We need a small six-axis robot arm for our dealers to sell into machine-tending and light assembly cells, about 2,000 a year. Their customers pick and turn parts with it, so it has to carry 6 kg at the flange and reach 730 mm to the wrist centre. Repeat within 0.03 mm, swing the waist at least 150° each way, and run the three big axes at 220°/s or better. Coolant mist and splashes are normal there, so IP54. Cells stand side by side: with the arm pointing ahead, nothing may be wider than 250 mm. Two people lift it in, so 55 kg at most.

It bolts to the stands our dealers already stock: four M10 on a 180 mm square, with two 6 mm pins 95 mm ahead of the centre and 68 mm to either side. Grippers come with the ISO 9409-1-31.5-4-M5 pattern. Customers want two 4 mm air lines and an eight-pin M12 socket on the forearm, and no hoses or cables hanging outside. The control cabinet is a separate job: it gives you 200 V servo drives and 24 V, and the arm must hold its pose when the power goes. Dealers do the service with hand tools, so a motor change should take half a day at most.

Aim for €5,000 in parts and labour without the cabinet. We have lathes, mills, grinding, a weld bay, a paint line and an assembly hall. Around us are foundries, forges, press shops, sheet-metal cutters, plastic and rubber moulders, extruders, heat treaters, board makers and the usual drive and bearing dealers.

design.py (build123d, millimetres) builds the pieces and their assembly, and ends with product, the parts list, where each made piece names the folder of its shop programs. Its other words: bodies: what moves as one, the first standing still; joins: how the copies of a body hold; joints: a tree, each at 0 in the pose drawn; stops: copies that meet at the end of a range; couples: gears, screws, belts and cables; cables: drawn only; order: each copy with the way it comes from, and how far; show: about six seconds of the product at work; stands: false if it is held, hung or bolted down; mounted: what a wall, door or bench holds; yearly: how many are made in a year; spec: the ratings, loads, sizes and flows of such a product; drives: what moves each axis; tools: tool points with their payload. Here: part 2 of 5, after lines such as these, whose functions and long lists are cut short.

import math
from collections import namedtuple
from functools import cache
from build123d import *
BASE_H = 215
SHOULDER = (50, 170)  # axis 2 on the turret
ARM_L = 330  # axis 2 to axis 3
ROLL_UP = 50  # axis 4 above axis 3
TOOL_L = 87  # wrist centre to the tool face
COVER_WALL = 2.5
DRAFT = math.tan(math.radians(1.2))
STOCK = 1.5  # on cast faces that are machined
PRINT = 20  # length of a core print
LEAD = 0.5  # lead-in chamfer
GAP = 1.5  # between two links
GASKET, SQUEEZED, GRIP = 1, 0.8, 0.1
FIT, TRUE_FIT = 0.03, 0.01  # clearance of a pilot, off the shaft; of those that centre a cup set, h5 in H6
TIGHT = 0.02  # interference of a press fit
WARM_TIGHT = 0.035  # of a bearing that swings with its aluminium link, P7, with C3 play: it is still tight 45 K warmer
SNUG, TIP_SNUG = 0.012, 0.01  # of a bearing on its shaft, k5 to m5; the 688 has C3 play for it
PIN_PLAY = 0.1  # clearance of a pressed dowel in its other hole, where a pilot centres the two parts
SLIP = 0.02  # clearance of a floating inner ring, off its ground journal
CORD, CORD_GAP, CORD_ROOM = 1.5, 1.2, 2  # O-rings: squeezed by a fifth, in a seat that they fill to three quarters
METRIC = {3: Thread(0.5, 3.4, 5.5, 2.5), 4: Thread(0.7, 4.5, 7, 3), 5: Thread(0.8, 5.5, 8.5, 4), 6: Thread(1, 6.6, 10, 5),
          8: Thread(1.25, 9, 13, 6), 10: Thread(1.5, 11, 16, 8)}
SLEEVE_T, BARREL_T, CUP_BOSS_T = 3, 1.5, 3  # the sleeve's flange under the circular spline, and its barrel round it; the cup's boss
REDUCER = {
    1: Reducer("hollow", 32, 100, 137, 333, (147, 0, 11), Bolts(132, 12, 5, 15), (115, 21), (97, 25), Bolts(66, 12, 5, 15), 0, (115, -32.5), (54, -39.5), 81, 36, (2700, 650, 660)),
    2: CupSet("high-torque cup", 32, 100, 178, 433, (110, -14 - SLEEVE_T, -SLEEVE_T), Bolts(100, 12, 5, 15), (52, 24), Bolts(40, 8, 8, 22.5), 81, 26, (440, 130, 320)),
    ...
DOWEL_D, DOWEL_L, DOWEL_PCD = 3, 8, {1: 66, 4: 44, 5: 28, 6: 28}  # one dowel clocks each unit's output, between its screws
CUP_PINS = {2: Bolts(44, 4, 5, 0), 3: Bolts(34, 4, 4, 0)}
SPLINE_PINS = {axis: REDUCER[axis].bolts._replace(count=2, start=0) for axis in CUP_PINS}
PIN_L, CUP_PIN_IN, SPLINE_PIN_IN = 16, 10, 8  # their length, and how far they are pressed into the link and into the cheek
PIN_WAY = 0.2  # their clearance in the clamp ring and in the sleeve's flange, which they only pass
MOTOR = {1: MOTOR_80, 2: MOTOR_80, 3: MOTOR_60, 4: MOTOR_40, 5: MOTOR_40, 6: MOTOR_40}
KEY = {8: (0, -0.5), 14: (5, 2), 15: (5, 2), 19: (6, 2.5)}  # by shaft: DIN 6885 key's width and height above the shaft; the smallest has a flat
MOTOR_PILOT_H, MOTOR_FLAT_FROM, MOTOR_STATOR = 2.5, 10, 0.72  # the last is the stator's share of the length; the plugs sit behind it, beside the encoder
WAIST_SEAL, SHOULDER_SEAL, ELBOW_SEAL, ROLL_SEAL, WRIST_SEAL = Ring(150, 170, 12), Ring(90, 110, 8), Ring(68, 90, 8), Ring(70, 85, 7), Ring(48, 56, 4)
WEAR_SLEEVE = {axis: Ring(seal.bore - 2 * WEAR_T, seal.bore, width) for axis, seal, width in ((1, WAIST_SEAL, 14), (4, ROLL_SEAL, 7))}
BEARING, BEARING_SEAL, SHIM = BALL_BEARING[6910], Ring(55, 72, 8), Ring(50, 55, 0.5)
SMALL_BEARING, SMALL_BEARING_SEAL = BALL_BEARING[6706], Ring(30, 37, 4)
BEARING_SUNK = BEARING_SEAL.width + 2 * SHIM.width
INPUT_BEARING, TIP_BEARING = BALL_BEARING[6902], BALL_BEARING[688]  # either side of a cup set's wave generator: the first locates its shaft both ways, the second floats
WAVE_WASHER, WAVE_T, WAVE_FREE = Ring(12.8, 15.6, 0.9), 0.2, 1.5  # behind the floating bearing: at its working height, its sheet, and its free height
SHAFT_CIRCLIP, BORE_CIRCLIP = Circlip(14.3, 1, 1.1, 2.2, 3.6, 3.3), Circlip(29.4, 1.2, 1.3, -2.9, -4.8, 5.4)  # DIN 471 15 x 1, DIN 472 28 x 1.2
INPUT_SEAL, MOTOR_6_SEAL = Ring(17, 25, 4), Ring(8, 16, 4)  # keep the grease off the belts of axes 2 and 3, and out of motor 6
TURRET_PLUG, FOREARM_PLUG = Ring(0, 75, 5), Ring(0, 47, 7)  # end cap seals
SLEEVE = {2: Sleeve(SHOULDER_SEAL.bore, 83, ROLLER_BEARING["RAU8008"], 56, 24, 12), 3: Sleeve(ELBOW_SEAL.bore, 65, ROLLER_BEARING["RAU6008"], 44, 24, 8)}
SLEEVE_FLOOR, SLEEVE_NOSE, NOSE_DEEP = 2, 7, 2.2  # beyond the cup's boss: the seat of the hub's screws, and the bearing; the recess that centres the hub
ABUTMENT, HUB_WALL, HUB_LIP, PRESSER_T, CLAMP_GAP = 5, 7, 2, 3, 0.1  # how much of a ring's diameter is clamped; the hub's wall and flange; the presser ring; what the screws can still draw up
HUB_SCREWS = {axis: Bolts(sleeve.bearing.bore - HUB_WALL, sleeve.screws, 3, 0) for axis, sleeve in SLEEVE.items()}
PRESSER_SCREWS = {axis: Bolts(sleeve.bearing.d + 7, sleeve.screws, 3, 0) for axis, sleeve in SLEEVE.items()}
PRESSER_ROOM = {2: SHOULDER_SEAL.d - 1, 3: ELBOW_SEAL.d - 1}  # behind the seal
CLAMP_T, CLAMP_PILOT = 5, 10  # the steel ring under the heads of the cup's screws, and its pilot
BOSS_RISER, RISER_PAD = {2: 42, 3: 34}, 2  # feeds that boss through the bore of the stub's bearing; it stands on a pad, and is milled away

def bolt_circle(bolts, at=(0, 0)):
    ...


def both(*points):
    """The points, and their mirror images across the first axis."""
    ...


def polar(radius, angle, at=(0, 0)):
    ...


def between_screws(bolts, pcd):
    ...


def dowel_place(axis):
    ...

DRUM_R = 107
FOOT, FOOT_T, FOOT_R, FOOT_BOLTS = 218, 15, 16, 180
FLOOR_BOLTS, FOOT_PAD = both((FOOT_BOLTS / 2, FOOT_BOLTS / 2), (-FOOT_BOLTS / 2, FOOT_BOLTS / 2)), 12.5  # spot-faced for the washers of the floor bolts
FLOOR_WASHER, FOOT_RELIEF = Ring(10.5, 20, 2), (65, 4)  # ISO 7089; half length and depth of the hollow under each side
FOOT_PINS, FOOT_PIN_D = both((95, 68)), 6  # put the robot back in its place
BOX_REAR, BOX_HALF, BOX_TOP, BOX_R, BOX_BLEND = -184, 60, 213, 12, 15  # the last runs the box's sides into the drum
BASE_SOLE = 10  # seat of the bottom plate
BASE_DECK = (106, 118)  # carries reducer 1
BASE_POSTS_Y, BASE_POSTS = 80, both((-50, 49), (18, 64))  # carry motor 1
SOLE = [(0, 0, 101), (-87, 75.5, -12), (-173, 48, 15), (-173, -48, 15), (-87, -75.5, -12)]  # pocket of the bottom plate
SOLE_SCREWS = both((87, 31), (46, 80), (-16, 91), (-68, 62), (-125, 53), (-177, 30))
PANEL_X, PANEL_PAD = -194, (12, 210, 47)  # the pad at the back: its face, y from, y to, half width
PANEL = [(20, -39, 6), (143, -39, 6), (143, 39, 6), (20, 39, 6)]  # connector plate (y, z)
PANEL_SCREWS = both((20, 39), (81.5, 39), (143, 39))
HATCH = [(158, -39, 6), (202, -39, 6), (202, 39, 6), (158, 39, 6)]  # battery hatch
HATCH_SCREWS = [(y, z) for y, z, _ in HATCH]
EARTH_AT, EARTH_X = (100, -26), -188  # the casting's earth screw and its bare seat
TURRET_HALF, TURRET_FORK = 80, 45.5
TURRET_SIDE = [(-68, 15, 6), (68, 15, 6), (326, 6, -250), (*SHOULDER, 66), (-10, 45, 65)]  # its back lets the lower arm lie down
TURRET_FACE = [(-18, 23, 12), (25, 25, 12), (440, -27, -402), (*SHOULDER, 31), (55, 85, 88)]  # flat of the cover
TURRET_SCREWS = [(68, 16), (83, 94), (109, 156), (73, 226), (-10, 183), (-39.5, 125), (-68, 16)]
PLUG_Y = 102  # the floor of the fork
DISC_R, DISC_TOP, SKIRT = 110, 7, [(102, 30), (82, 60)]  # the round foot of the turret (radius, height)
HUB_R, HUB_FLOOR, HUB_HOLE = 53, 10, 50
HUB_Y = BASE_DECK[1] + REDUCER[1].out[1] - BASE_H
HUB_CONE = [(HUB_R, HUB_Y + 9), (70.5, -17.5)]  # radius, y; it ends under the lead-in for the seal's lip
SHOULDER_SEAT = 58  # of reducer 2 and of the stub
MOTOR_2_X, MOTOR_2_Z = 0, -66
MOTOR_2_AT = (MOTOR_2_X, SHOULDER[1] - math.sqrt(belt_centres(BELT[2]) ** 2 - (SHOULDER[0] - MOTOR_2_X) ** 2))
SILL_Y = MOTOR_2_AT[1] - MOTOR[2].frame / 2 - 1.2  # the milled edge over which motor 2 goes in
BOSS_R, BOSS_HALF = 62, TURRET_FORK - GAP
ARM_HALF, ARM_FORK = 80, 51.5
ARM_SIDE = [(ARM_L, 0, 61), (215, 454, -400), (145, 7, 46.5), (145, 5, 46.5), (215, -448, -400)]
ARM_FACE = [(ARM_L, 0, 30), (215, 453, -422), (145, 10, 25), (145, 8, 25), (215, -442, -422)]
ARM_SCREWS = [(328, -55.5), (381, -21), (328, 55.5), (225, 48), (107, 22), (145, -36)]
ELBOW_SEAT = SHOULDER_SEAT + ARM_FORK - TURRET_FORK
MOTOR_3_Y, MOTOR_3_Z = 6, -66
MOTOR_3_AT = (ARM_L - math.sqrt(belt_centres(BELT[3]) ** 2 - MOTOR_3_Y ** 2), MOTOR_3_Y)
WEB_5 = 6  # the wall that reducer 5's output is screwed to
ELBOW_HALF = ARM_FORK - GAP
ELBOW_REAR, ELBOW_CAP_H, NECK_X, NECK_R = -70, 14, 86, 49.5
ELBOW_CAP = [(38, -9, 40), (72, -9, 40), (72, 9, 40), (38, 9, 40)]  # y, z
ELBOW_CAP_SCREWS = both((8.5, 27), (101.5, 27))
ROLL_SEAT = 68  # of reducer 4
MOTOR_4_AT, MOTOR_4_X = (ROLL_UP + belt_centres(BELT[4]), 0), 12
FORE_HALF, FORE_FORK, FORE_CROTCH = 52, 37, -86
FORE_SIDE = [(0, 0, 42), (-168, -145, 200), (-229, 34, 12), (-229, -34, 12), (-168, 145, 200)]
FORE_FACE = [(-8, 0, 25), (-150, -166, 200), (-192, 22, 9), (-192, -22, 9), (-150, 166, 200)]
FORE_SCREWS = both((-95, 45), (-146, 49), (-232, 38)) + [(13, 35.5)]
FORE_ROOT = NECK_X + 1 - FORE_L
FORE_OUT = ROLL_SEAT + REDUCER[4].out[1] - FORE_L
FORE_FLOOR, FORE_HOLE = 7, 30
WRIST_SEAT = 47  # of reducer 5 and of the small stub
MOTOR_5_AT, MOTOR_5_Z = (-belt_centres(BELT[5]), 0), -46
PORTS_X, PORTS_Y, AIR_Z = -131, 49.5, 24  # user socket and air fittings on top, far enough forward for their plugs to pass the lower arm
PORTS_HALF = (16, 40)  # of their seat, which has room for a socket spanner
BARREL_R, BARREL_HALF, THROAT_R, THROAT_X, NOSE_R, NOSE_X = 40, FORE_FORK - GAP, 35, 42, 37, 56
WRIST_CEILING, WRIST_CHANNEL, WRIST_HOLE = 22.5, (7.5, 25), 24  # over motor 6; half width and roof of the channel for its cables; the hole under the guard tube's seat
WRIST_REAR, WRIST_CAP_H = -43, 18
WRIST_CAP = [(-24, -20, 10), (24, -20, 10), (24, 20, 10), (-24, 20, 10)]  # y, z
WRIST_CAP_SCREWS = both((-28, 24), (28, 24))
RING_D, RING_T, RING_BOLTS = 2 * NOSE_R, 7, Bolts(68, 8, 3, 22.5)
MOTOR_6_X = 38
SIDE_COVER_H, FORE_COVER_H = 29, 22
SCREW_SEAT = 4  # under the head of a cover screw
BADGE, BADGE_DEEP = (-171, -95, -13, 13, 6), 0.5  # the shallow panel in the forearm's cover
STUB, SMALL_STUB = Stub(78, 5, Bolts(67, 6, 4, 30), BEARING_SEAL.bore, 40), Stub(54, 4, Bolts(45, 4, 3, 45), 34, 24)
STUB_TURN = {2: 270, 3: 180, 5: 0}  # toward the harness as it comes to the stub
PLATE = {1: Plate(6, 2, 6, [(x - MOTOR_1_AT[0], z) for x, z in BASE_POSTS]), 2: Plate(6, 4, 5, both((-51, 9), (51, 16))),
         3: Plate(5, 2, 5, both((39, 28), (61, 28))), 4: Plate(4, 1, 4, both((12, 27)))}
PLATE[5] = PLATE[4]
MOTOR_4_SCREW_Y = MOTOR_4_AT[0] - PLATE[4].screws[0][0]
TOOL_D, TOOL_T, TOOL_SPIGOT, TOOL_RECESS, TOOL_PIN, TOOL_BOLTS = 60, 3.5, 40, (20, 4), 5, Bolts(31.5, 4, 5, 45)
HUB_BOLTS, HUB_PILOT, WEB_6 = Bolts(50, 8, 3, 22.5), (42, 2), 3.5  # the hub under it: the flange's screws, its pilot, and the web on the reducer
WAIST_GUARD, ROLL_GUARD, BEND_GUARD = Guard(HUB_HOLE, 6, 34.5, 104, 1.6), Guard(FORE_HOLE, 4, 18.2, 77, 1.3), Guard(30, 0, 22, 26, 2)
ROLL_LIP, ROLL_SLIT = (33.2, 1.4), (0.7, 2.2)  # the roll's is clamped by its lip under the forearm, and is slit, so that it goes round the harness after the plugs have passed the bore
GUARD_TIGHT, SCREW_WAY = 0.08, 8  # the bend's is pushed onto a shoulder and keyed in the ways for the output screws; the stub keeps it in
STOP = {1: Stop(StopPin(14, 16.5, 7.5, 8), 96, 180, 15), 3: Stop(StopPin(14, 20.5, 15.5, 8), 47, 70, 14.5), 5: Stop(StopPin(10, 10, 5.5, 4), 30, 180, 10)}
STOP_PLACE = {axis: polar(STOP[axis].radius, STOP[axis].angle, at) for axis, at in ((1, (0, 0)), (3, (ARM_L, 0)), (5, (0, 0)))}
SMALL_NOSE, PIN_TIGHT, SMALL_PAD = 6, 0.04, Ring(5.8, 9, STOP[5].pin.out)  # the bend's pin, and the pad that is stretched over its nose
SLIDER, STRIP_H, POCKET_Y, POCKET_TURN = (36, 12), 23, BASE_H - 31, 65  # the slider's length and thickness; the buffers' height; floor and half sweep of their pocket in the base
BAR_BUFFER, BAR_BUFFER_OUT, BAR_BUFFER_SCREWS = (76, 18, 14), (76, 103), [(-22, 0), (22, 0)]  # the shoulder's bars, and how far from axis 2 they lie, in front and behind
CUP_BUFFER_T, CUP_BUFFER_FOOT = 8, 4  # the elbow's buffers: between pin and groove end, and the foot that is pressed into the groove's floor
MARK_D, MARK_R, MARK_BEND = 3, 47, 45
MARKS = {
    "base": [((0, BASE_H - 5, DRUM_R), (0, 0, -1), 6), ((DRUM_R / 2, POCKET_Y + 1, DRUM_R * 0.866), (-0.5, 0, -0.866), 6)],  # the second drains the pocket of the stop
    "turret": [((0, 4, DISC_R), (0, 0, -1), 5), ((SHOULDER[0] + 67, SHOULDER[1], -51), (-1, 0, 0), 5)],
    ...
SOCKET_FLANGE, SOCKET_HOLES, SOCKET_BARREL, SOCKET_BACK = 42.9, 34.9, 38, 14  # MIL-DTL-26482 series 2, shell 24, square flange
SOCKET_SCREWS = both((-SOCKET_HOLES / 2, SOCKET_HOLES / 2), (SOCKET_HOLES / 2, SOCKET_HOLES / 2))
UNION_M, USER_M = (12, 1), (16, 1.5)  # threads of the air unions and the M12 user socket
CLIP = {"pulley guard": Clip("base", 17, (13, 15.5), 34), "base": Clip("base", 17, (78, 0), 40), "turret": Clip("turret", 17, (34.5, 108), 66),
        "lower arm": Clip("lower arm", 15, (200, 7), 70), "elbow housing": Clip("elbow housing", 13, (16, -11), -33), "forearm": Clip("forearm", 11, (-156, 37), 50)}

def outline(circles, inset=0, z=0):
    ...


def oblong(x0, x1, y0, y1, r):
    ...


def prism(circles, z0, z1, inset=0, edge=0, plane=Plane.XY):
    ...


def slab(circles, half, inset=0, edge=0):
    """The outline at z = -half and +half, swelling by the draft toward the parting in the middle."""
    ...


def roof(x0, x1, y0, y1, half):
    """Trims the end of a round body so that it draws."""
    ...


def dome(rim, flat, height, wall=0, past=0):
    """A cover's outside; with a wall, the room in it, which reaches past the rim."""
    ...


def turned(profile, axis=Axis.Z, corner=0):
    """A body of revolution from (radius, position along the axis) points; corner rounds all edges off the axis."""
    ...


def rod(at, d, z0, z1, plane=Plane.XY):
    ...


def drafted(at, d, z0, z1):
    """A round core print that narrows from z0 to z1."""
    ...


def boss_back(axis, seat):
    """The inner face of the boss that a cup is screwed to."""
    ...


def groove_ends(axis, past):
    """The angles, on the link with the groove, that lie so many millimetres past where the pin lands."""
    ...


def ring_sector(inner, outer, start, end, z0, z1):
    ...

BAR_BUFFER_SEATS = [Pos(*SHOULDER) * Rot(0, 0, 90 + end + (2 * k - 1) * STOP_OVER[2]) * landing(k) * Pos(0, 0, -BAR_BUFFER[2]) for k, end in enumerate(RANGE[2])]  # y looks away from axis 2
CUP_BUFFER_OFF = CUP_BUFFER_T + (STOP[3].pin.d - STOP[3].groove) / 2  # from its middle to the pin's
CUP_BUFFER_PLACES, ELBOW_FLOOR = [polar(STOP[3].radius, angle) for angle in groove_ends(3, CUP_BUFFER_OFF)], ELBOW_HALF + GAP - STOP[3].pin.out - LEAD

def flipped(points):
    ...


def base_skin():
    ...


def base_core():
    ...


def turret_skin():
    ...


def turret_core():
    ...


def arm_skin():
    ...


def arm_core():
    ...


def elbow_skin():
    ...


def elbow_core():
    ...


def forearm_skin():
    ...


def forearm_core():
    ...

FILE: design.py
@cache
def wrist_skin():
    (y, z, r) = WRIST_CAP[2]
    with BuildPart() as skin:
        add(slab([(0.1, 0, BARREL_R - 0.5), (-0.1, 0, BARREL_R - 0.5)], BARREL_HALF, edge=1.5))
        add(turned([(0, 0), (THROAT_R, 0), (THROAT_R, THROAT_X), (NOSE_R, THROAT_X + 3), (NOSE_R, NOSE_X + 5), (0, NOSE_X + 5)], Axis.X) & roof(-9, NOSE_X + STOCK, -50, 50, BARREL_HALF))
        add(prism(WRIST_CAP[:2] + [(y + DRAFT * z, 0, r)] + WRIST_CAP[2:] + [(-y - DRAFT * z, 0, r)], WRIST_REAR - 4, 0, plane=Plane.YZ)
            & roof(WRIST_REAR - STOCK, 9, -50, 50, BARREL_HALF))
    return skin.part


@cache
def wrist_core():
    out, bore = REDUCER[5].out[1] - WRIST_SEAT, REDUCER[6].flange[0] / 2 - STOCK
    with BuildPart() as core:
        add(prism(oblong(-29, 29, -25.5, 25.5, 6), WRIST_REAR - PRINT, -26, plane=Plane.YZ))
        add(prism(oblong(-28, 28, out + WEB_5 + STOCK, WRIST_CEILING, 9), -30, 31, plane=Plane.YZ))
        add(prism(oblong(-WRIST_CHANNEL[0], WRIST_CHANNEL[0], 0, WRIST_CHANNEL[1], 2), -30, -5, plane=Plane.YZ))
        add([rod(p, 8, WRIST_REAR - STOCK - 1, WRIST_REAR + 11, Plane.YZ) for p in WRIST_CAP_SCREWS], mode=Mode.SUBTRACT)
        add(turned([(0, 29), (bore - 2, 29), (bore, MOTOR_6_X - 4), (bore, NOSE_X + PRINT), (0, NOSE_X + PRINT)], Axis.X))
        add([rod((0, 0), WRIST_HOLE - 2 * STOCK, 0, BARREL_HALF), drafted((0, 0), WRIST_HOLE - 2 * STOCK, BARREL_HALF, BARREL_HALF + PRINT),
             rod((0, 0), WRIST_SEAL.d - 2 * STOCK, -BARREL_HALF, out - STOCK), drafted((0, 0), WRIST_SEAL.d - 2 * STOCK, -BARREL_HALF, -BARREL_HALF - PRINT)])
    return core.part


# ---------------------------------------------------------------- covers
Cover = namedtuple("Cover", "rim flat height screws m")
COVER = {
    "shoulder": Cover(TURRET_SIDE, TURRET_FACE, SIDE_COVER_H, TURRET_SCREWS, 4),
    "elbow": Cover(ARM_SIDE, ARM_FACE, SIDE_COVER_H, ARM_SCREWS, 4),
    "forearm": Cover(FORE_SIDE, FORE_FACE, FORE_COVER_H, flipped(FORE_SCREWS), 3),
    "elbow cap": Cover(ELBOW_CAP, [(y, z, r - 11) for y, z, r in ELBOW_CAP], ELBOW_CAP_H, ELBOW_CAP_SCREWS, 4),
    "wrist cap": Cover(WRIST_CAP, [(y * 0.6, z * 0.8, r - 2) for y, z, r in WRIST_CAP], WRIST_CAP_H, WRIST_CAP_SCREWS, 3),
}


def cover_pockets(cover):
    """The screw holes with their counterbores, and the forearm cover's panel, drafted toward the outside."""
    head, hole, top = METRIC[cover.m].head / 2 + 0.3, METRIC[cover.m].clear / 2, cover.height + 1
    profile = [(0, 0), (hole, 0), (hole + 0.2, SCREW_SEAT), (head, SCREW_SEAT), (head + 0.035 * (top - SCREW_SEAT), top), (0, top)]
    panel = Solid.make_loft([outline(oblong(*BADGE), 0.3, cover.height - BADGE_DEEP), outline(oblong(*BADGE), -0.6, top)], ruled=True)
    return [turned(profile, Axis((*p, 0), (0, 0, 1))) for p in cover.screws] + [panel] * (cover is COVER["forearm"])


@cache
def cover_room(cover_name):
    """The hollow of a cover, less the bosses round its screws."""
    cover = COVER[cover_name]
    boss = METRIC[cover.m].head / 2 + 2.2
    bosses = [turned([(0, -2), (boss, -2), (boss + 0.05 * cover.height, cover.height), (0, cover.height)], Axis((*p, 0), (0, 0, 1))) for p in cover.screws]
    return dome(cover.rim, cover.flat, cover.height, COVER_WALL, past=1).cut(*bosses)


@cache
def side_cover(cover_name):
    cover = COVER[cover_name]
    with BuildPart() as shell:
        add(dome(cover.rim, cover.flat, cover.height))
        add(cover_room(cover_name), mode=Mode.SUBTRACT)
        add(cover_pockets(cover), mode=Mode.SUBTRACT)
    return shell.part


def left_hand(part):
    with BuildPart() as left:
        add(part.mirror(Plane.XZ))
    return left.part


def make_right_shoulder_cover():
    return side_cover("shoulder")


def make_left_shoulder_cover():
    return left_hand(side_cover("shoulder"))


def make_right_elbow_cover():
    return side_cover("elbow")


def make_left_elbow_cover():
    return left_hand(side_cover("elbow"))


def make_forearm_cover():
    return side_cover("forearm")


def make_elbow_cap():
    return side_cover("elbow cap")


def make_wrist_cap():
    return side_cover("wrist cap")


def gasket(rim, screws, m, inset, width):
    """It closes round each screw, whose tapped hole is blind."""
    with BuildPart() as sheet:
        with BuildSketch():
            add(Face(outline(rim, inset + width)))
            with Locations(*screws):
                Circle(METRIC[m].clear / 2 + 3.1, mode=Mode.SUBTRACT)
        opening = extrude(amount=GASKET, mode=Mode.PRIVATE)
        add(prism(rim, 0, GASKET, inset))
        add(opening, mode=Mode.SUBTRACT)
        with Locations(*screws):
            Cylinder(METRIC[m].clear / 2, 4 * GASKET, mode=Mode.SUBTRACT)
    return sheet.part


def cover_gasket(cover_name):
    cover = COVER[cover_name]
    return gasket(cover.rim, cover.screws, cover.m, 0.2, 4)


def make_shoulder_gasket():
    return cover_gasket("shoulder")


def make_elbow_gasket():
    return cover_gasket("elbow")


def make_forearm_gasket():
    return cover_gasket("forearm")


def make_elbow_cap_gasket():
    return cover_gasket("elbow cap")


def make_wrist_cap_gasket():
    return cover_gasket("wrist cap")


def make_bottom_gasket():
    return gasket(SOLE, SOLE_SCREWS, 4, 3, 11)


def make_connector_gasket():
    return gasket(PANEL, PANEL_SCREWS, 4, 0.5, 11)


def make_hatch_gasket():
    return gasket(HATCH, HATCH_SCREWS, 4, 0.5, 11)


def make_socket_gasket():
    """Its holes grip the screws, which go right through the connector plate."""
    with BuildPart() as sheet:
        with BuildSketch():
            RectangleRounded(SOCKET_FLANGE, SOCKET_FLANGE, 3)
            Circle(SOCKET_BARREL / 2 + 0.3, mode=Mode.SUBTRACT)
            with Locations(*SOCKET_SCREWS):
                Circle(3 / 2 - GRIP, mode=Mode.SUBTRACT)
        extrude(amount=GASKET)
    return sheet.part


# ---------------------------------------------------------------- machined features
# A piece's features are listed by the side that the tools come from. A place is given on the other two axes, in the
# order x, y, z; mouth and floor lie on the tool's axis. cored: the hole that is there before.
Flat = namedtuple("Flat", "name circles floor deep band")
Bore = namedtuple("Bore", "name at d mouth floor cored fit lead", defaults=("", LEAD))
LeadIn = namedtuple("LeadIn", "name d mouth")
Recess = namedtuple("Recess", "name d boss mouth floor fit", defaults=("",))
Track = namedtuple("Track", "name radius start end width mouth floor")
Keyseat = namedtuple("Keyseat", "name start end width mouth floor")
Spigot = namedtuple("Spigot", "name at d end floor outer lead")
BackFace = namedtuple("BackFace", "name at d level hole")
Holes = namedtuple("Holes", "name points d mouth floor reamed flat", defaults=(False, False))
Taps = namedtuple("Taps", "name points m mouth depth pitch", defaults=(0,))
SIDES = {"X": (Plane.YZ, 1), "Y": (Plane.XZ, -1), "Z": (Plane.XY, 1)}


def disc(at, r):
    return [(at[0] + 0.01, at[1], r), (at[0] - 0.01, at[1], r)]


def grown(circles, by):
    return [(x, y, r + by) for x, y, r in circles]


def moved(points, by):
    return [(x + by[0], y + by[1]) for x, y in points]

def removed(side, feature):
    """The metal that a feature takes away."""
    (plane, sense), out = SIDES[side[1]], 1 if side[0] == "+" else -1

    def round_cut(at, profile):
        return plane * turned([(r, sense * h) for r, h in profile], Axis((*at, 0), (0, 0, 1)))

    match feature:
        case Flat(_, circles, floor, deep, _):
            return [prism(circles, *sorted((sense * floor, sense * (floor + out * deep))), plane=plane)]
        case Bore(_, at, d, mouth, floor, _, fit, lead):
            top = [(d / 2, mouth - out * lead), (d / 2 + 2 * lead, mouth + out * lead), (0, mouth + out * lead)] if fit and lead else [(d / 2, mouth), (0, mouth)]
            return [round_cut(at, [(0, floor), (d / 2, floor), *top])]
        case LeadIn(_, d, mouth):
            return [round_cut((0, 0), [(0, mouth - out * LEAD), (d / 2, mouth - out * LEAD), (d / 2 + LEAD, mouth), (0, mouth)])]
        case Recess(_, d, boss, mouth, floor, fit):
            top = [(d / 2, mouth - out * LEAD), (d / 2 + LEAD, mouth)] if fit else [(d / 2, mouth)]
            return [round_cut((0, 0), [(boss / 2, floor), (d / 2, floor), *top, (boss / 2, mouth)])]
        case Track(_, radius, start, end, width, mouth, floor):
            low, high = sorted((sense * floor, sense * (mouth + out)))
            return [plane * ring_sector(radius - width / 2, radius + width / 2, start, end, low, high), *(rod(polar(radius, angle), width, low, high, plane) for angle in (start, end))]
        case Keyseat(_, start, end, width, mouth, floor):
            return [prism([(*start, width / 2), (*end, width / 2)], *sorted((sense * floor, sense * (mouth + out))), plane=plane)]
        case Spigot(_, at, d, end, floor, outer, lead):
            top = end + out * LEAD
            return [round_cut(at, [(d / 2, floor), (outer / 2, floor), (outer / 2, top), (d / 2 - lead - LEAD, top), (d / 2, end - out * lead)])]
        case BackFace(_, at, d, level, _):
            return [round_cut(at, [(0, level), (d / 2, level), (d / 2, level - out * 3), (0, level - out * 3)])]
        case Holes(_, points, d, mouth, floor):
            return [round_cut(p, [(0, floor), (d / 2, floor), (d / 2, mouth), (0, mouth)]) for p in points]
        case Taps(_, points, m, mouth, depth, pitch):
            pitch = pitch or METRIC[m].pitch
            end, core = mouth - out * depth, (m - pitch) / 2
            return [round_cut(p, [(0, end - out * 2 * pitch), (core, end - out * 2 * pitch), (core, end), (m / 2, end), (m / 2, mouth), (0, mouth)]) for p in points]


def machine(cuts):
    """Takes the listed features off the part that is being built."""
    for side, features in cuts.items():
        add([solid for feature in features for solid in removed(side, feature)], mode=Mode.SUBTRACT)


def cover_seat(side, rim, half, screws, m):
    return [Flat("Cover seat", rim, side * half, 3, 30), Taps("Cover screws", screws, m, side * half, 2.25 * m)]


def sealed_pilot(name, at, d, seat, end):
    """A pilot with the seat for an O-ring at its mouth."""
    floor, cored = seat + math.copysign(CORD_ROOM, end - seat), d - 2 * STOCK
    return [Bore("O-ring seat", at, d + 2 * CORD_GAP, seat, floor, cored, "H8", 0.3), Bore(name, at, d, floor, end, cored, "H7", 0.3)]


def dowel_hole(axis, mouth, floor, play=PIN_PLAY):
    return Holes("Dowel hole", [dowel_place(axis)], DOWEL_D + play, mouth, floor, True)


def pin_holes(pins, mouth, floor, at=(0, 0)):
    return Holes("Dowel holes", bolt_circle(pins, at), pins.m - TIGHT, mouth, floor, True)


def pin_ways(pins, mouth, floor):
    return Holes("Ways for the dowels", bolt_circle(pins), pins.m + PIN_WAY, mouth, floor)


def cup_seat(axis, at, seat, fork, rim):
    cup, pilot = REDUCER[axis], SLEEVE[axis].d
    return [Bore("Reducer seat", at, cup.flange[0] + 2 * BARREL_T + 0.6, -rim, -seat, pilot - 4), Bore("Sleeve pilot", at, pilot, -seat, 1 - fork, pilot - 2 * STOCK, "H6"),
            Taps("Reducer screws", bolt_circle(cup.bolts, at), cup.bolts.m, -seat, seat - fork + 2), pin_holes(SPLINE_PINS[axis], -seat, SPLINE_PIN_IN + 1 - seat, at)]


def stub_seat(axis, stub, at, seat, fork, rim):
    bolts = stub.bolts._replace(start=stub.bolts.start + STUB_TURN[axis])
    return [Bore("Stub seat", at, stub.flange + 1, rim, seat, stub.pilot - 4), *sealed_pilot("Stub pilot", at, stub.pilot, seat, fork - 1),
            Taps("Stub screws", bolt_circle(bolts, at), bolts.m, seat, 2 * bolts.m + 1)]


def stop_pin_hole(axis, mouth, floor):
    """Reamed under size for a bought dowel; the bend's pin is turned over size."""
    return Bore("Stop pin hole", STOP_PLACE[axis], STOP[axis].pin.d - PIN_TIGHT * (axis != 5), mouth, floor, 0, "H7")


def cup_boss(axis, seat, half, seal, depth):
    """The left side of a link that a cup set turns."""
    cup, sleeve, face, step = REDUCER[axis], SLEEVE[axis], REDUCER[axis].out[1] - seat, seal.width - half
    mouth, floor = face + SLEEVE_NOSE + CLAMP_GAP, face + SLEEVE_NOSE + sleeve.bearing.width
    return [Bore("Seal bore", (0, 0), seal.d, -half, step, seal.d - 4, "H7"), Bore("Output seat", (0, 0), sleeve.boss + 4, face - 3, face, 0),
            Recess("Room for the presser ring", PRESSER_ROOM[axis], sleeve.boss, step, mouth), Recess("Bearing bore", sleeve.bearing.d, sleeve.boss, mouth, floor, "J6"),
            Recess("Room for the hub's flange", sleeve.bearing.d - ABUTMENT, sleeve.boss, floor, floor + HUB_LIP + 1), Taps("Presser ring screws", bolt_circle(PRESSER_SCREWS[axis]), 3, mouth, 8.5),
            Bore("Clamp ring pilot", (0, 0), cup.bore, face, face + sleeve.web + 1, 0, "H6"),
            Taps("Output screws", bolt_circle(cup.out_bolts), cup.out_bolts.m, face, depth), pin_holes(CUP_PINS[axis], face, face + CUP_PIN_IN + 1)]


def stop_track(axis, mouth, past):
    stop = STOP[axis]
    return Track("Stop groove", stop.radius, *groove_ends(axis, past), stop.groove, mouth, mouth + GAP - stop.pin.out - LEAD)


def bearing_seat(axis, seat, half):
    """The right side of such a link. The riser goes first, since it stands in the bore."""
    floor, swept = half - BEARING_SUNK - BEARING.width, BOSS_RISER[2] / 2 + 2
    return [Flat("Riser, milled away", disc((0, 0), swept), boss_back(axis, seat) + 0.5, 1.5 * BOSS_RISER[axis] + RISER_PAD, swept),
            Bore("Bearing shoulder", (0, 0), BEARING.d - 5, half + 1, floor - 4, BEARING.d - 8), Bore("Bearing and seal bore", (0, 0), BEARING.d - WARM_TIGHT, half, floor, BEARING.d - 5, "P7")]


def shelves(axis, at, level, pads, depth):
    points = both((MOTOR_4_SCREW_Y, PLATE[4].screws[0][1])) if axis == 4 else moved(PLATE[axis].screws, at)
    return [*(Flat("Motor plate seat", oblong(at[0] + x0, at[0] + x1, at[1] + y0, at[1] + y1, 8.5), level, 3, 99) for x0, x1, y0, y1 in pads),
            Taps("Motor plate screws", points, PLATE[axis].m, level, depth)]


def clip_screw(body):
    return Taps("Clip screw", [CLIP[body].at], 5, CLIP[body].seat, 9.5)


WAIST, ROLLER, BENDER = REDUCER[1], REDUCER[4], REDUCER[5]
WAIST_FLOOR = BASE_H + 1 - STOP[1].pin.out - LEAD
BASE_CUTS = {
    "-Y": [Flat("Foot", oblong(-FOOT / 2 - 5, FOOT / 2 + 5, -FOOT / 2 - 5, FOOT / 2 + 5, FOOT_R + 5), 0, 5, 70), Flat("Bottom plate seat", SOLE, BASE_SOLE, BASE_SOLE, 34),
           *(Bore("Motor post", p, 20, BASE_POSTS_Y - 3, BASE_POSTS_Y, 0) for p in BASE_POSTS), Taps("Motor plate screws", BASE_POSTS, 6, BASE_POSTS_Y, 12),
           Taps("Bottom plate screws", SOLE_SCREWS, 4, BASE_SOLE, 8), Holes("Floor bolts", FLOOR_BOLTS, METRIC[10].clear, 0, FOOT_T + 1),
           Holes("Pin holes", FOOT_PINS, FOOT_PIN_D, 0, FOOT_T + 1, True), clip_screw("base"),
           *(Flat("Relief", oblong(-FOOT_RELIEF[0], FOOT_RELIEF[0], z - 30, z + 30, 11), FOOT_RELIEF[1], FOOT_RELIEF[1], 99) for z in (94, -94))],
    "+Y": [Flat("Top", disc((0, 0), DRUM_R + 1), BASE_H, 5, 30), Bore("Seal shoulder", (0, 0), WAIST_SEAL.d - 5, BASE_H, BASE_H - 17, WAIST_SEAL.d - 9),
           Bore("Seal bore", (0, 0), WAIST_SEAL.d, BASE_H, BASE_H - WAIST_SEAL.width, WAIST_SEAL.d - 5, "H7"),
           Bore("Reducer seat", (0, 0), WAIST.flange[0] + 3, BASE_DECK[1] + 3, BASE_DECK[1], WAIST.body[0] - 4),
           Bore("Reducer pilot", (0, 0), WAIST.body[0], BASE_DECK[1], BASE_DECK[0] - 1, WAIST.body[0] - 2 * STOCK, "H7"), Taps("Reducer screws", bolt_circle(WAIST.bolts), 5, BASE_DECK[1], 14),
           Holes("Spot faces", FLOOR_BOLTS, FLOOR_WASHER.d + 2, FOOT_T + 1, FOOT_PAD, flat=True),
           Recess("Way for the stop pin", 2 * STOP[1].radius + STOP[1].groove, 2 * STOP[1].radius - STOP[1].groove, BASE_H, WAIST_FLOOR),
           Track("Pocket of the stop", STOP[1].radius, -POCKET_TURN, POCKET_TURN, STOP[1].groove, WAIST_FLOOR, POCKET_Y)],
    "-X": [Flat("Seat of connector plate and hatch", oblong(0, BOX_TOP + 3, -BOX_HALF, BOX_HALF, 11), PANEL_X, 4, 70), Taps("Plate and hatch screws", PANEL_SCREWS + HATCH_SCREWS, 4, PANEL_X, 10.5),
           Bore("Earth seat", EARTH_AT, 14, EARTH_X - 3, EARTH_X, 0), Taps("Earth screw", [EARTH_AT], 4, EARTH_X, 11.5)],
}
TURRET_RIM = [(-80, 18.2, 10.1), (84, 18.2, 10.1), (*SHOULDER, 68), (-52, 128, 10.1)]
TURRET_CUTS = {
    "-Y": [Flat("Hub end", disc((0, 0), HUB_R + 1), HUB_Y - 3, 4, 32), Spigot("Seat of the wear sleeve, and underside", (0, 0), WEAR_SLEEVE[1].bore, HUB_CONE[1][1] + LEAD, 1, 2 * DISC_R + 2, 3.5),
           Bore("Output recess", (0, 0), WAIST.out[0], HUB_Y - 3, HUB_Y, HUB_HOLE - 4, "H7"), Bore("Guard tube bore", (0, 0), HUB_HOLE, HUB_Y, HUB_Y + HUB_FLOOR + 2, HUB_HOLE - 2 * STOCK, "H7"),
           BackFace("Screw seat", (0, 0), 78, HUB_Y + HUB_FLOOR, HUB_HOLE), Holes("Output screws", bolt_circle(WAIST.out_bolts), METRIC[5].clear, HUB_Y, HUB_Y + HUB_FLOOR + 1),
           dowel_hole(1, HUB_Y, HUB_Y + HUB_FLOOR + 1), stop_pin_hole(1, 1, 1 + STOP[1].pin.length)],
    "-Z": [*cover_seat(-1, TURRET_RIM, TURRET_HALF, TURRET_SCREWS, 4), *cup_seat(2, SHOULDER, SHOULDER_SEAT, TURRET_FORK, TURRET_HALF),
           *(Flat("Way for the motor and its plate", oblong(*way, 9), 11 - TURRET_HALF, 11, 10) for way in ((-54, 54, SILL_Y, SILL_Y + 20), (-65.5, -34, MOTOR_2_AT[1] - 23, MOTOR_2_AT[1] + 23))),
           *shelves(2, MOTOR_2_AT, MOTOR_2_Z, [(-65, -34, -22, 22), (34, 68, -31, 31)], 12)],
    "+Z": [*cover_seat(1, TURRET_RIM, TURRET_HALF, TURRET_SCREWS, 4), *stub_seat(2, STUB, SHOULDER, SHOULDER_SEAT, TURRET_FORK, TURRET_HALF), clip_screw("turret")],
    "+Y": [Bore("Plug bore", (0, 0), TURRET_PLUG.d, PLUG_Y, PLUG_Y - TURRET_PLUG.width - 1, TURRET_PLUG.d - 2 * STOCK, "H7", 0)],
}
ARM_CUTS = {
    "-Z": [*cover_seat(-1, grown(ARM_SIDE, 2), ARM_HALF, ARM_SCREWS, 4), *cup_seat(3, (ARM_L, 0), ELBOW_SEAT, ARM_FORK, ARM_HALF),
           *(Bore("Way for the motor's corner", p, 12, -ARM_HALF, 10 - ARM_HALF, 0) for p in moved(both((4 - MOTOR[3].frame / 2, MOTOR[3].frame / 2 - 4)), MOTOR_3_AT)),
           *shelves(3, MOTOR_3_AT, MOTOR_3_Z, [(25, 76, -37, 37)], 9.5), *cup_boss(2, SHOULDER_SEAT, BOSS_HALF, SHOULDER_SEAL, 19)],
    "+Z": [*cover_seat(1, grown(ARM_SIDE, 2), ARM_HALF, ARM_SCREWS, 4), *stub_seat(3, STUB, (ARM_L, 0), ELBOW_SEAT, ARM_FORK, ARM_HALF),
           Bore("Way for the stop pin", STOP_PLACE[3], STOP[3].pin.d + 3, ARM_HALF, ARM_FORK + STOP[3].pin.length + 1, STOP[3].pin.d - 1), stop_pin_hole(3, ARM_FORK + STOP[3].pin.length, ARM_FORK - 1),
           Keyseat("Notch between pin and stub", *(polar(STUB.flange / 2 + out, STOP[3].angle, (ARM_L, 0)) for out in (-1, 3)), 6, ARM_FORK + STOP[3].pin.length, ELBOW_SEAT),
           *bearing_seat(2, SHOULDER_SEAT, BOSS_HALF), clip_screw("lower arm")],
}
ELBOW_CUTS = {
    "-X": [Flat("Cap seat", grown(ELBOW_CAP, 3), ELBOW_REAR, 3, 20), Taps("Cap screws", ELBOW_CAP_SCREWS, 4, ELBOW_REAR, 9), clip_screw("elbow housing"),
           *shelves(4, MOTOR_4_AT, MOTOR_4_X + PLATE[4].thick, [(-25, 1, 14, 36), (-25, 1, -36, -14)], 9.5)],
    "+X": [Flat("Neck", disc((ROLL_UP, 0), NECK_R + 1), NECK_X, 3, 12), Bore("Reducer seat and seal bore", (ROLL_UP, 0), ROLL_SEAL.d, NECK_X, ROLL_SEAT, ROLLER.body[0] - 4, "H7"),
           Bore("Reducer pilot", (ROLL_UP, 0), ROLLER.body[0], ROLL_SEAT, ROLL_SEAT - 13, ROLLER.body[0] - 2 * STOCK, "H7"),
           Taps("Reducer screws", bolt_circle(ROLLER.bolts, (ROLL_UP, 0)), 3, ROLL_SEAT, 11.5)],
    "-Z": cup_boss(3, ELBOW_SEAT, ELBOW_HALF, ELBOW_SEAL, 14),
    "+Z": [*bearing_seat(3, ELBOW_SEAT, ELBOW_HALF), stop_track(3, ELBOW_HALF, CUP_BUFFER_OFF),
           *(Bore("Seat of a buffer", p, STOP[3].groove, ELBOW_FLOOR, ELBOW_FLOOR - CUP_BUFFER_FOOT, 0) for p in CUP_BUFFER_PLACES)],
}
SPIGOT_X = FORE_ROOT - 1 - ROLL_SEAL.width
FOREARM_CUTS = {
    "-X": [Flat("Spigot end", disc((0, 0), ROLL_SEAL.bore / 2 + 3), SPIGOT_X, 4, 28), Spigot("Seat of the wear sleeve, and root", (0, 0), WEAR_SLEEVE[4].bore, SPIGOT_X, FORE_ROOT, 2 * NECK_R + 2, 1),
           Bore("Room for the reducer", (0, 0), ROLLER.body[0] + 1, SPIGOT_X, FORE_OUT - 3, FORE_HOLE - 4), Bore("Output recess", (0, 0), ROLLER.out[0], FORE_OUT - 3, FORE_OUT, FORE_HOLE - 4, "H7"),
           Bore("Seat of the guard tube's lip", (0, 0), ROLL_LIP[0] + 0.4, FORE_OUT, FORE_OUT + ROLL_LIP[1], FORE_HOLE - 4),
           Bore("Guard tube bore", (0, 0), FORE_HOLE, FORE_OUT + ROLL_LIP[1], FORE_OUT + FORE_FLOOR + 2, FORE_HOLE - 2 * STOCK, "H7", 0.3), BackFace("Screw seat", (0, 0), 48, FORE_OUT + FORE_FLOOR, FORE_HOLE),
           Holes("Output screws", bolt_circle(ROLLER.out_bolts), METRIC[3].clear, FORE_OUT, FORE_OUT + FORE_FLOOR + 1),
           dowel_hole(4, FORE_OUT, FORE_OUT + FORE_FLOOR + 1)],
    "-Z": [*cover_seat(-1, grown(FORE_SIDE, 2), FORE_HALF, FORE_SCREWS, 3), Bore("Reducer seat", (0, 0), BENDER.flange[0] + 1.5, -FORE_HALF, -WRIST_SEAT, BENDER.body[0] - 4),
           *sealed_pilot("Reducer pilot", (0, 0), BENDER.body[0], -WRIST_SEAT, 1 - FORE_FORK), Taps("Reducer screws", bolt_circle(BENDER.bolts), 3, -WRIST_SEAT, 7),
           *shelves(5, MOTOR_5_AT, MOTOR_5_Z, [(-3, 27, 14, 37), (-3, 27, -37, -14)], 11)],
    "+Z": [*cover_seat(1, grown(FORE_SIDE, 2), FORE_HALF, flipped(FORE_SCREWS), 3), *stub_seat(5, SMALL_STUB, (0, 0), WRIST_SEAT, FORE_FORK, FORE_HALF),
           stop_pin_hole(5, FORE_FORK + STOP[5].pin.length, FORE_FORK - 1), clip_screw("forearm")],
    "+X": [Bore("Plug bore", (0, 0), FOREARM_PLUG.d, FORE_CROTCH, FORE_CROTCH - FOREARM_PLUG.width - 1, FOREARM_PLUG.d - 2 * STOCK, "H7", 0)],
    "+Y": [Flat("Port seat", oblong(PORTS_X - PORTS_HALF[0], PORTS_X + PORTS_HALF[0], -PORTS_HALF[1], PORTS_HALF[1], 11), PORTS_Y, 8, 99), Taps("User socket", [(PORTS_X, 0)], USER_M[0], PORTS_Y, 12, USER_M[1]),
           Taps("Air unions", both((PORTS_X, AIR_Z)), UNION_M[0], PORTS_Y, 11, UNION_M[1])],
}
WRIST_OUT, WRIST_BEARING = BENDER.out[1] - WRIST_SEAT, BARREL_HALF - SMALL_BEARING_SEAL.width - SMALL_BEARING.width  # reducer 5's output face; the small bearing's seat
SCREW_WAYS = bolt_circle(BENDER.out_bolts._replace(pcd=BEND_GUARD.head - SCREW_WAY - 0.2))
WRIST_CUTS = {
    "-X": [Flat("Cap seat", grown(WRIST_CAP, 3), WRIST_REAR, 4, 16), Taps("Cap screws", WRIST_CAP_SCREWS, 3, WRIST_REAR, 6.5)],
    "+X": [Flat("Nose", disc((0, 0), NOSE_R + 1), NOSE_X, 3, 12), Bore("Reducer pilot", (0, 0), REDUCER[6].flange[0], NOSE_X, MOTOR_6_X - 4, REDUCER[6].flange[0] - 2 * STOCK, "H7", 0.3),
           Taps("Ring screws", bolt_circle(RING_BOLTS), 3, NOSE_X, 8)],
    "-Z": [Bore("Seal bore", (0, 0), WRIST_SEAL.d, -BARREL_HALF, WRIST_SEAL.width + 0.5 - BARREL_HALF, 0, "H7"), Bore("Output seat", (0, 0), BENDER.out[0] + 4, WRIST_OUT - 3, WRIST_OUT, 0),
           LeadIn("Output pilot", BENDER.spigot, WRIST_OUT),
           Holes("Output screws", bolt_circle(BENDER.out_bolts), METRIC[BENDER.out_bolts.m].clear, WRIST_OUT, WRIST_OUT + WEB_5 + 2), dowel_hole(5, WRIST_OUT, WRIST_OUT + WEB_5 + 2, -TIGHT)],
    "+Z": [Bore("Way for the cables", (0, 0), WRIST_HOLE, BARREL_HALF + 1, WRIST_CEILING - 1, WRIST_HOLE - 2 * STOCK),
           Bore("Seat of the guard tube", (0, 0), BEND_GUARD.head, BARREL_HALF + 1, WRIST_CHANNEL[1], WRIST_HOLE, "H7", 0.3),
           *(Keyseat("Way for two output screws", *SCREW_WAYS[k::3], SCREW_WAY, WRIST_CHANNEL[1], WRIST_CEILING - 1) for k in range(3)),
           Bore("Bearing shoulder", (0, 0), SMALL_BEARING.d - 2.5, BARREL_HALF + 1, WRIST_BEARING - 0.5, BEND_GUARD.head),
           Bore("Bearing and seal bore", (0, 0), SMALL_BEARING.d - TIGHT, BARREL_HALF, WRIST_BEARING, SMALL_BEARING.d - 2.5, "N7"), stop_track(5, BARREL_HALF, (SMALL_PAD.d - STOP[5].groove) / 2),
           Holes("Screw seats", bolt_circle(BENDER.out_bolts), METRIC[4].head + 0.4, WRIST_OUT + WEB_5 + 2, WRIST_OUT + WEB_5, flat=True),
           Bore("Output pilot", (0, 0), BENDER.spigot, WRIST_OUT + WEB_5 + 2, WRIST_OUT - STOCK - 0.5, 0, "H7", 0)],
}


BAR_BUFFER_TAP = Taps("Buffer screws", BAR_BUFFER_SCREWS, 4, 0, 9.5)  # square to each seat, in a jig


def casting(skin, core, cuts, marks, buffer_seats=()):
    with BuildPart() as link:
        add(skin)
        add(core, mode=Mode.SUBTRACT)
        machine(cuts)
        add([rod((0, 0), MARK_D, -1, depth, Plane(at, z_dir=way)) for at, way, depth in marks] + [place * hole for place in buffer_seats for hole in removed("+Z", BAR_BUFFER_TAP)], mode=Mode.SUBTRACT)
    return link.part


def make_base():
    return casting(base_skin(), base_core(), BASE_CUTS, MARKS["base"])


def make_turret():
    return casting(turret_skin(), turret_core(), TURRET_CUTS, MARKS["turret"], BAR_BUFFER_SEATS)


def make_lower_arm():
    return casting(arm_skin(), arm_core(), ARM_CUTS, MARKS["lower arm"])


def make_elbow_housing():
    return casting(elbow_skin(), elbow_core(), ELBOW_CUTS, MARKS["elbow housing"])


def make_forearm():
    return casting(forearm_skin(), forearm_core(), FOREARM_CUTS, MARKS["forearm"])


def make_wrist_head():
    return casting(wrist_skin(), wrist_core(), WRIST_CUTS, MARKS["wrist head"])


# ---------------------------------------------------------------- turned pieces
def revolved(profile):
    """Adds a body of revolution about Z, from (radius, z) points, to the part that is being built."""
    with BuildSketch(Plane.XZ) as section:
        Polygon(*profile, align=None)
    revolve(section.sketch, axis=Axis.Z)


def stub_profile(stub, journal_d, shoulder, end):
    """z = 0 is the flange's seat; the journal looks to +z."""
    bore, flange, pilot, journal = stub.bore / 2, stub.flange / 2, (stub.pilot - FIT) / 2, journal_d / 2
    return [(bore + 1.5, -stub.thick), (flange - LEAD, -stub.thick), (flange, LEAD - stub.thick), (flange, 0), (pilot, 0), (pilot, shoulder - LEAD), (pilot - LEAD, shoulder),
            (journal, shoulder), (journal, end - 1.5), (journal - LEAD, end), (bore + 1, end), (bore, end - 1), (bore, 1.5 - stub.thick)]


def sleeve_profile(axis):
    """z = 0 is the flange's seat. The pilot centres it in the cheek and the seal runs on it; the nose, beyond the cup, centres the bearing's hub.
    Behind the flange one ground bore, H6, centres both the circular spline and the cover."""
    cup, sleeve, face = REDUCER[axis], SLEEVE[axis], REDUCER[axis].out[1]
    bore, pilot, recess, nose = sleeve.bore / 2, (sleeve.d - TRUE_FIT) / 2, (sleeve.bearing.bore + TRUE_FIT) / 2, (sleeve.bearing.bore + ABUTMENT) / 2
    barrel, flange, back, neck = cup.flange[0] / 2, cup.flange[0] / 2 + BARREL_T, cup.flange[1] - INPUT_RIM, sleeve.bearing.bore / 2 - HUB_WALL
    end, floor = face + SLEEVE_NOSE, face + SLEEVE_FLOOR
    return [(barrel + LEAD, back), (flange - 0.3, back), (flange, back + 0.3), (flange, 0), (pilot, 0), (pilot, end - 3.5), (pilot - 1, end - 1.5), (nose, end - 1.5), (nose, end),
            (recess + 0.3, end), (recess, end - 0.3), (recess, end - NOSE_DEEP), (neck, end - NOSE_DEEP), (neck, floor), (bore, floor),
            (bore, -SLEEVE_T), (barrel, -SLEEVE_T), (barrel, back + LEAD)]


def bearing_hub_profile(axis):
    """z = 0 lies under the sleeve's nose. One journal, js5, carries the inner ring and enters that nose."""
    bore, _, width = SLEEVE[axis].bearing
    journal, neck, lip, start = bore / 2, bore / 2 - HUB_WALL, (bore + ABUTMENT) / 2, CLAMP_GAP - NOSE_DEEP
    return [(neck, start), (journal - LEAD, start), (journal, start + LEAD), (journal, width), (lip, width), (lip, width + HUB_LIP), (neck, width + HUB_LIP)]


def bearing_hub_cuts(axis):
    start, end = (z for _, z in bearing_hub_profile(axis)[::6])
    return {"-Z": [Taps("Sleeve screws", bolt_circle(HUB_SCREWS[axis]), HUB_SCREWS[axis].m, start, end - start + 1.5)]}


def screw_holes(bolts, mouth, floor):
    return Holes("Screw holes", bolt_circle(bolts), METRIC[bolts.m].clear, mouth, floor)


def stub_cuts(stub):
    return {"-Z": [screw_holes(stub.bolts, -stub.thick, 0.5)]}


def sleeve_cuts(axis):
    face = REDUCER[axis].out[1]
    return {"-Z": [screw_holes(REDUCER[axis].bolts, -SLEEVE_T, 0.5), pin_ways(SPLINE_PINS[axis], -SLEEVE_T, 0.5)],
            "+Z": [screw_holes(HUB_SCREWS[axis], face + SLEEVE_NOSE - NOSE_DEEP, face + SLEEVE_FLOOR - 0.5)]}


def turned_piece(profile, cuts, groove=None):
    with BuildPart() as piece:
        revolved(profile)
        if groove:
            add(turned([(groove.floor, groove.start), (groove.mouth, groove.start), (groove.mouth, groove.end), (groove.floor, groove.end)]), mode=Mode.SUBTRACT)
        machine(cuts)
    return piece.part


STUB_BEARING = SHOULDER_SEAT - BOSS_HALF + BEARING_SUNK
STUB_PROFILE = stub_profile(STUB, BEARING.bore + SNUG, STUB_BEARING - SHIM.width, STUB_BEARING + BEARING.width)
SMALL_STUB_PROFILE = stub_profile(SMALL_STUB, SMALL_BEARING.bore - SLIP, WRIST_SEAT - FORE_FORK, WRIST_SEAT - WRIST_BEARING)  # its bearing floats, and the reducer's locates the wrist head


def make_hollow_stub():
    return turned_piece(STUB_PROFILE, stub_cuts(STUB))


def make_wrist_stub():
    return turned_piece(SMALL_STUB_PROFILE, stub_cuts(SMALL_STUB))


def make_shoulder_reducer_housing():
    return turned_piece(sleeve_profile(2), sleeve_cuts(2))


def make_elbow_reducer_housing():
    return turned_piece(sleeve_profile(3), sleeve_cuts(3))


def make_shoulder_bearing_hub():
    return turned_piece(bearing_hub_profile(2), bearing_hub_cuts(2))


def make_elbow_bearing_hub():
    return turned_piece(bearing_hub_profile(3), bearing_hub_cuts(3))

# A cup set's cover and input shaft have z = 0 on the outer face of its circular spline; the cover looks away from the cup, and the shaft into it.
# From the pulley inward the shaft carries the seal, the locating bearing, the wave generator and a circlip, and at its tip the floating bearing.
INPUT_RIM, INPUT_HUB, INPUT_NOSE = 3, (36, 9), (34, 6)  # the cover: its rim; diameter and height of its hub outside and of its nose inside
BEARING_Z, CAM_L, TIP_Z = -4.5, 15, 33  # the shaft: the shoulder of the locating bearing, the wave generator's hub, and the shoulder of the floating bearing
CAM_Z = BEARING_Z + INPUT_BEARING.width
CAM_END = CAM_Z + CAM_L
SHAFT_D, SHAFT_END, SHAFT_STEP, SEAT_END, SHAFT_NECK = 14, -26.5, -9.5, CAM_END + 3, 10
KEY_L, KEYS = 12, [(SHAFT_D, -18), (INPUT_BEARING.bore, CAM_END - 7)]  # DIN 6885 A, for pulley and wave generator: the shaft's diameter, and the key's middle
TRACK_R, SEAT_R, TIP_R, TIP_END = INPUT_SEAL.bore / 2, (INPUT_BEARING.bore + SNUG) / 2, (TIP_BEARING.bore + TIP_SNUG) / 2, TIP_Z + TIP_BEARING.width
SHAFT_PROFILE = [(0, SHAFT_END), (SHAFT_D / 2 - LEAD, SHAFT_END), (SHAFT_D / 2, SHAFT_END + LEAD), (SHAFT_D / 2, SHAFT_STEP), (TRACK_R - 0.4, SHAFT_STEP), (TRACK_R, SHAFT_STEP + 0.8),
                 (TRACK_R, BEARING_Z), (SEAT_R, BEARING_Z), (SEAT_R, SEAT_END - LEAD), (SEAT_R - LEAD, SEAT_END), (SHAFT_NECK / 2, SEAT_END), (SHAFT_NECK / 2, TIP_Z), (TIP_R, TIP_Z),
                 (TIP_R, TIP_END - LEAD), (TIP_R - LEAD, TIP_END), (0, TIP_END)]
Groove = namedtuple("Groove", "floor mouth start end")  # two radii, and where it lies along the axis
SHAFT_GROOVE = Groove(SHAFT_CIRCLIP.groove / 2, SEAT_R, CAM_END, CAM_END + SHAFT_CIRCLIP.slot)
COVER_GROOVE = Groove(BORE_CIRCLIP.groove / 2, INPUT_BEARING.d / 2, -CAM_Z - BORE_CIRCLIP.slot, -CAM_Z)


def key_floor(d):
    width, height = KEY[d]
    return d / 2 + height - width


SHAFT_CUTS = {"+X": [Keyseat("Keyseat", *((0, z + side * (KEY_L - KEY[d][0]) / 2) for side in (-1, 1)), KEY[d][0], d / 2, key_floor(d)) for d, z in KEYS]}


def input_cover_profile(axis):
    """The rim, which the sleeve centres, and the bearing's seat are turned in one chucking."""
    cup, (hub, high), (nose, deep), seat, seal = REDUCER[axis], INPUT_HUB, INPUT_NOSE, INPUT_BEARING.d / 2, INPUT_SEAL.d / 2
    rim, foot = (cup.flange[0] - TRUE_FIT) / 2, (cup.bolts.pcd - METRIC[cup.bolts.m].head) / 2 - 1
    return [(seal + 0.3, high), (seal, high - 0.3), (seal, -BEARING_Z), (seat, -BEARING_Z), (seat, 0.3 - deep), (seat + 0.3, -deep), (nose / 2, -deep), (nose / 2, 0),
            (rim - 0.3, 0), (rim, 0.3), (rim, INPUT_RIM), (foot, INPUT_RIM), (hub / 2, high)]


def input_cover_cuts(axis):
    return {"-Z": [screw_holes(REDUCER[axis].bolts, 0, INPUT_RIM + 0.5)]}


def clamp_floor(axis):
    """Under the wave washer."""
    return REDUCER[axis].flange[1] + TIP_END + WAVE_WASHER.width - REDUCER[axis].out[1] + CUP_BOSS_T


def clamp_profile(axis):
    """z = 0 lies on the inside of the cup's boss. The pilot centres the cup on the link, and the bearing of the shaft's tip slides in the bore, H6."""
    cup, bore, floor = REDUCER[axis], TIP_BEARING.d / 2, clamp_floor(axis)
    rim, pilot = cup.out[0] / 2, (cup.bore - TRUE_FIT) / 2
    return [(0, floor), (bore, floor), (bore, LEAD - CLAMP_T), (bore + LEAD, -CLAMP_T), (rim, -CLAMP_T),
            (rim, -0.3), (rim - 0.3, 0), (pilot, 0), (pilot, CLAMP_PILOT - LEAD), (pilot - LEAD, CLAMP_PILOT), (0, CLAMP_PILOT)]


def clamp_cuts(axis):
    return {"-Z": [screw_holes(REDUCER[axis].out_bolts, -CLAMP_T, 0.5), pin_ways(CUP_PINS[axis], -CLAMP_T, 0.5)]}


def make_shoulder_reducer_cover():
    return turned_piece(input_cover_profile(2), input_cover_cuts(2), COVER_GROOVE)


def make_elbow_reducer_cover():
    return turned_piece(input_cover_profile(3), input_cover_cuts(3), COVER_GROOVE)


def make_shoulder_clamp_ring():
    return turned_piece(clamp_profile(2), clamp_cuts(2))


def make_elbow_clamp_ring():
    return turned_piece(clamp_profile(3), clamp_cuts(3))


def make_input_shaft():
    return turned_piece(SHAFT_PROFILE, SHAFT_CUTS, SHAFT_GROOVE)


SMALL_PIN, PIN_R = STOP[5].pin, (STOP[5].pin.d + PIN_TIGHT) / 2  # z = 0 lies flush with the forearm; the nose, which takes the pad, looks to +z
PIN_PROFILE = [(0, -SMALL_PIN.length), (PIN_R - LEAD, -SMALL_PIN.length), (PIN_R, LEAD - SMALL_PIN.length), (PIN_R, -1), (PIN_R - 0.3, 0), (SMALL_NOSE / 2, 0),
               (SMALL_NOSE / 2, SMALL_PIN.out - LEAD), (SMALL_NOSE / 2 - LEAD, SMALL_PIN.out), (0, SMALL_PIN.out)]
PULLER_THREAD = Taps("Thread for a puller", [(0, 0)], SMALL_PIN.puller, -SMALL_PIN.length, 1.5 * SMALL_PIN.puller)


def make_small_stop_pin():
    return turned_piece(PIN_PROFILE, {"-Z": [PULLER_THREAD]})


# The pieces of axis 6 have z along it, with z = 0 at the wrist centre. The reducer's flange lies between the ring and the motor's adapter.
SPINNER = REDUCER[6]
RING_FRONT, RING_BORE, ADAPTER_X, OUTPUT_X = NOSE_X + RING_T, SPINNER.body[0] / 2, NOSE_X + SPINNER.flange[1], NOSE_X + SPINNER.out[1]
RING_PROFILE = [(RING_BORE + LEAD, NOSE_X), (RING_D / 2, NOSE_X), (RING_D / 2, RING_FRONT - LEAD), (RING_D / 2 - LEAD, RING_FRONT), (RING_BORE, RING_FRONT), (RING_BORE, NOSE_X + LEAD)]
FLAT_CUTTER, FLAT_RUN = 12, 11  # two flats, flush with those of the nose, let the ring pass between the forearm's cheeks
RING_CUTS = {"+Z": [screw_holes(RING_BOLTS, RING_FRONT, NOSE_X - 0.5), Taps("Reducer screws", bolt_circle(SPINNER.bolts), SPINNER.bolts.m, RING_FRONT, RING_T + 1.5),
                    *(Keyseat("Flat", *both((side * (BARREL_HALF + FLAT_CUTTER / 2), FLAT_RUN)), FLAT_CUTTER, RING_FRONT, NOSE_X - 0.5) for side in (1, -1))]}
ADAPTER_R, ADAPTER_SPIGOT, ADAPTER_END, HUB_SCREW_X = (SPINNER.flange[0] - FIT) / 2, RING_BORE - FIT / 2, ADAPTER_X + 1.3, NOSE_X + 1.2  # the last is the wave generator's set screw
ADAPTER_WEB, ADAPTER_SEAL, ADAPTER_HOLE = MOTOR_6_X + MOTOR_PILOT_H + 0.5, ADAPTER_END - MOTOR_6_SEAL.width, 13  # the floors of the motor's pilot and of the seal's seat, and the hole between them
ADAPTER_PROFILE = [(MOTOR[6].pilot / 2 + LEAD, MOTOR_6_X), (ADAPTER_R - LEAD, MOTOR_6_X), (ADAPTER_R, MOTOR_6_X + LEAD), (ADAPTER_R, ADAPTER_X), (ADAPTER_SPIGOT, ADAPTER_X),
                   (ADAPTER_SPIGOT, ADAPTER_END - 0.3), (ADAPTER_SPIGOT - 0.3, ADAPTER_END), (MOTOR_6_SEAL.d / 2 + 0.3, ADAPTER_END), (MOTOR_6_SEAL.d / 2, ADAPTER_END - 0.3), (MOTOR_6_SEAL.d / 2, ADAPTER_SEAL),
                   (ADAPTER_HOLE / 2, ADAPTER_SEAL), (ADAPTER_HOLE / 2, ADAPTER_WEB), (MOTOR[6].pilot / 2, ADAPTER_WEB), (MOTOR[6].pilot / 2, MOTOR_6_X + LEAD)]
ADAPTER_CUTS = {"-Z": [screw_holes(SPINNER.bolts, MOTOR_6_X, ADAPTER_X + 0.5), Taps("Motor screws", bolt_circle(MOTOR[6].bolts), 4, MOTOR_6_X, 11)]}
TOOL_X = OUTPUT_X + WEB_6 + HUB_PILOT[1]
HUB_PROFILE = [(TOOL_D / 2, RING_FRONT + 1), (TOOL_D / 2, TOOL_X), (HUB_PILOT[0] / 2 + 0.3, TOOL_X), (HUB_PILOT[0] / 2, TOOL_X - 0.3), (HUB_PILOT[0] / 2, OUTPUT_X + WEB_6),
               (SPINNER.spigot / 2, OUTPUT_X + WEB_6), (SPINNER.spigot / 2, OUTPUT_X + LEAD), (SPINNER.spigot / 2 + LEAD, OUTPUT_X), (RING_BORE + 0.5, OUTPUT_X), (RING_BORE + 0.5, RING_FRONT + 1)]
TOOL_DOWEL = between_screws(HUB_BOLTS, HUB_BOLTS.pcd)
HUB_CUTS = {"+Z": [screw_holes(SPINNER.out_bolts, OUTPUT_X + WEB_6, OUTPUT_X - 0.5), dowel_hole(6, OUTPUT_X + WEB_6, OUTPUT_X - 0.5),
                   Holes("Dowel hole", [TOOL_DOWEL], DOWEL_D, TOOL_X, TOOL_X + TOOL_T - DOWEL_L, True), Taps("Flange screws", bolt_circle(HUB_BOLTS), HUB_BOLTS.m, TOOL_X, 5.5)]}
TOOL_BACK, TOOL_FRONT, TOOL_PILOT, TOOL_NOSE = TOOL_X - HUB_PILOT[1] + 0.5, TOOL_X + TOOL_T, (HUB_PILOT[0] - FIT) / 2, (TOOL_SPIGOT - FIT) / 2
TOOL_HOLLOW = (32, OUTPUT_X + WEB_6 + SPINNER.out_bolts.m + 0.5)  # over the heads of the hub's screws
TOOL_PROFILE = [(0, TOOL_HOLLOW[1]), (TOOL_HOLLOW[0] / 2, TOOL_HOLLOW[1]), (TOOL_HOLLOW[0] / 2, TOOL_BACK), (TOOL_PILOT - 0.3, TOOL_BACK), (TOOL_PILOT, TOOL_BACK + 0.3), (TOOL_PILOT, TOOL_X),
                (TOOL_D / 2, TOOL_X), (TOOL_D / 2, TOOL_FRONT - LEAD), (TOOL_D / 2 - LEAD, TOOL_FRONT), (TOOL_NOSE, TOOL_FRONT), (TOOL_NOSE, TOOL_L - LEAD), (TOOL_NOSE - LEAD, TOOL_L),
                (TOOL_RECESS[0] / 2 + LEAD, TOOL_L), (TOOL_RECESS[0] / 2, TOOL_L - LEAD), (TOOL_RECESS[0] / 2, TOOL_L - TOOL_RECESS[1]), (0, TOOL_L - TOOL_RECESS[1])]
TOOL_CUTS = {"+Z": [screw_holes(HUB_BOLTS, TOOL_FRONT, TOOL_X - 0.5), Holes("Dowel hole", [TOOL_DOWEL], DOWEL_D + PIN_PLAY, TOOL_FRONT, TOOL_X - 0.5, True),
                    Holes("Pin hole", [(TOOL_BOLTS.pcd / 2, 0)], TOOL_PIN, TOOL_L, TOOL_L - TOOL_PIN, True), Taps("Tool screws", bolt_circle(TOOL_BOLTS), TOOL_BOLTS.m, TOOL_L, TOOL_L - TOOL_BACK + 2)]}
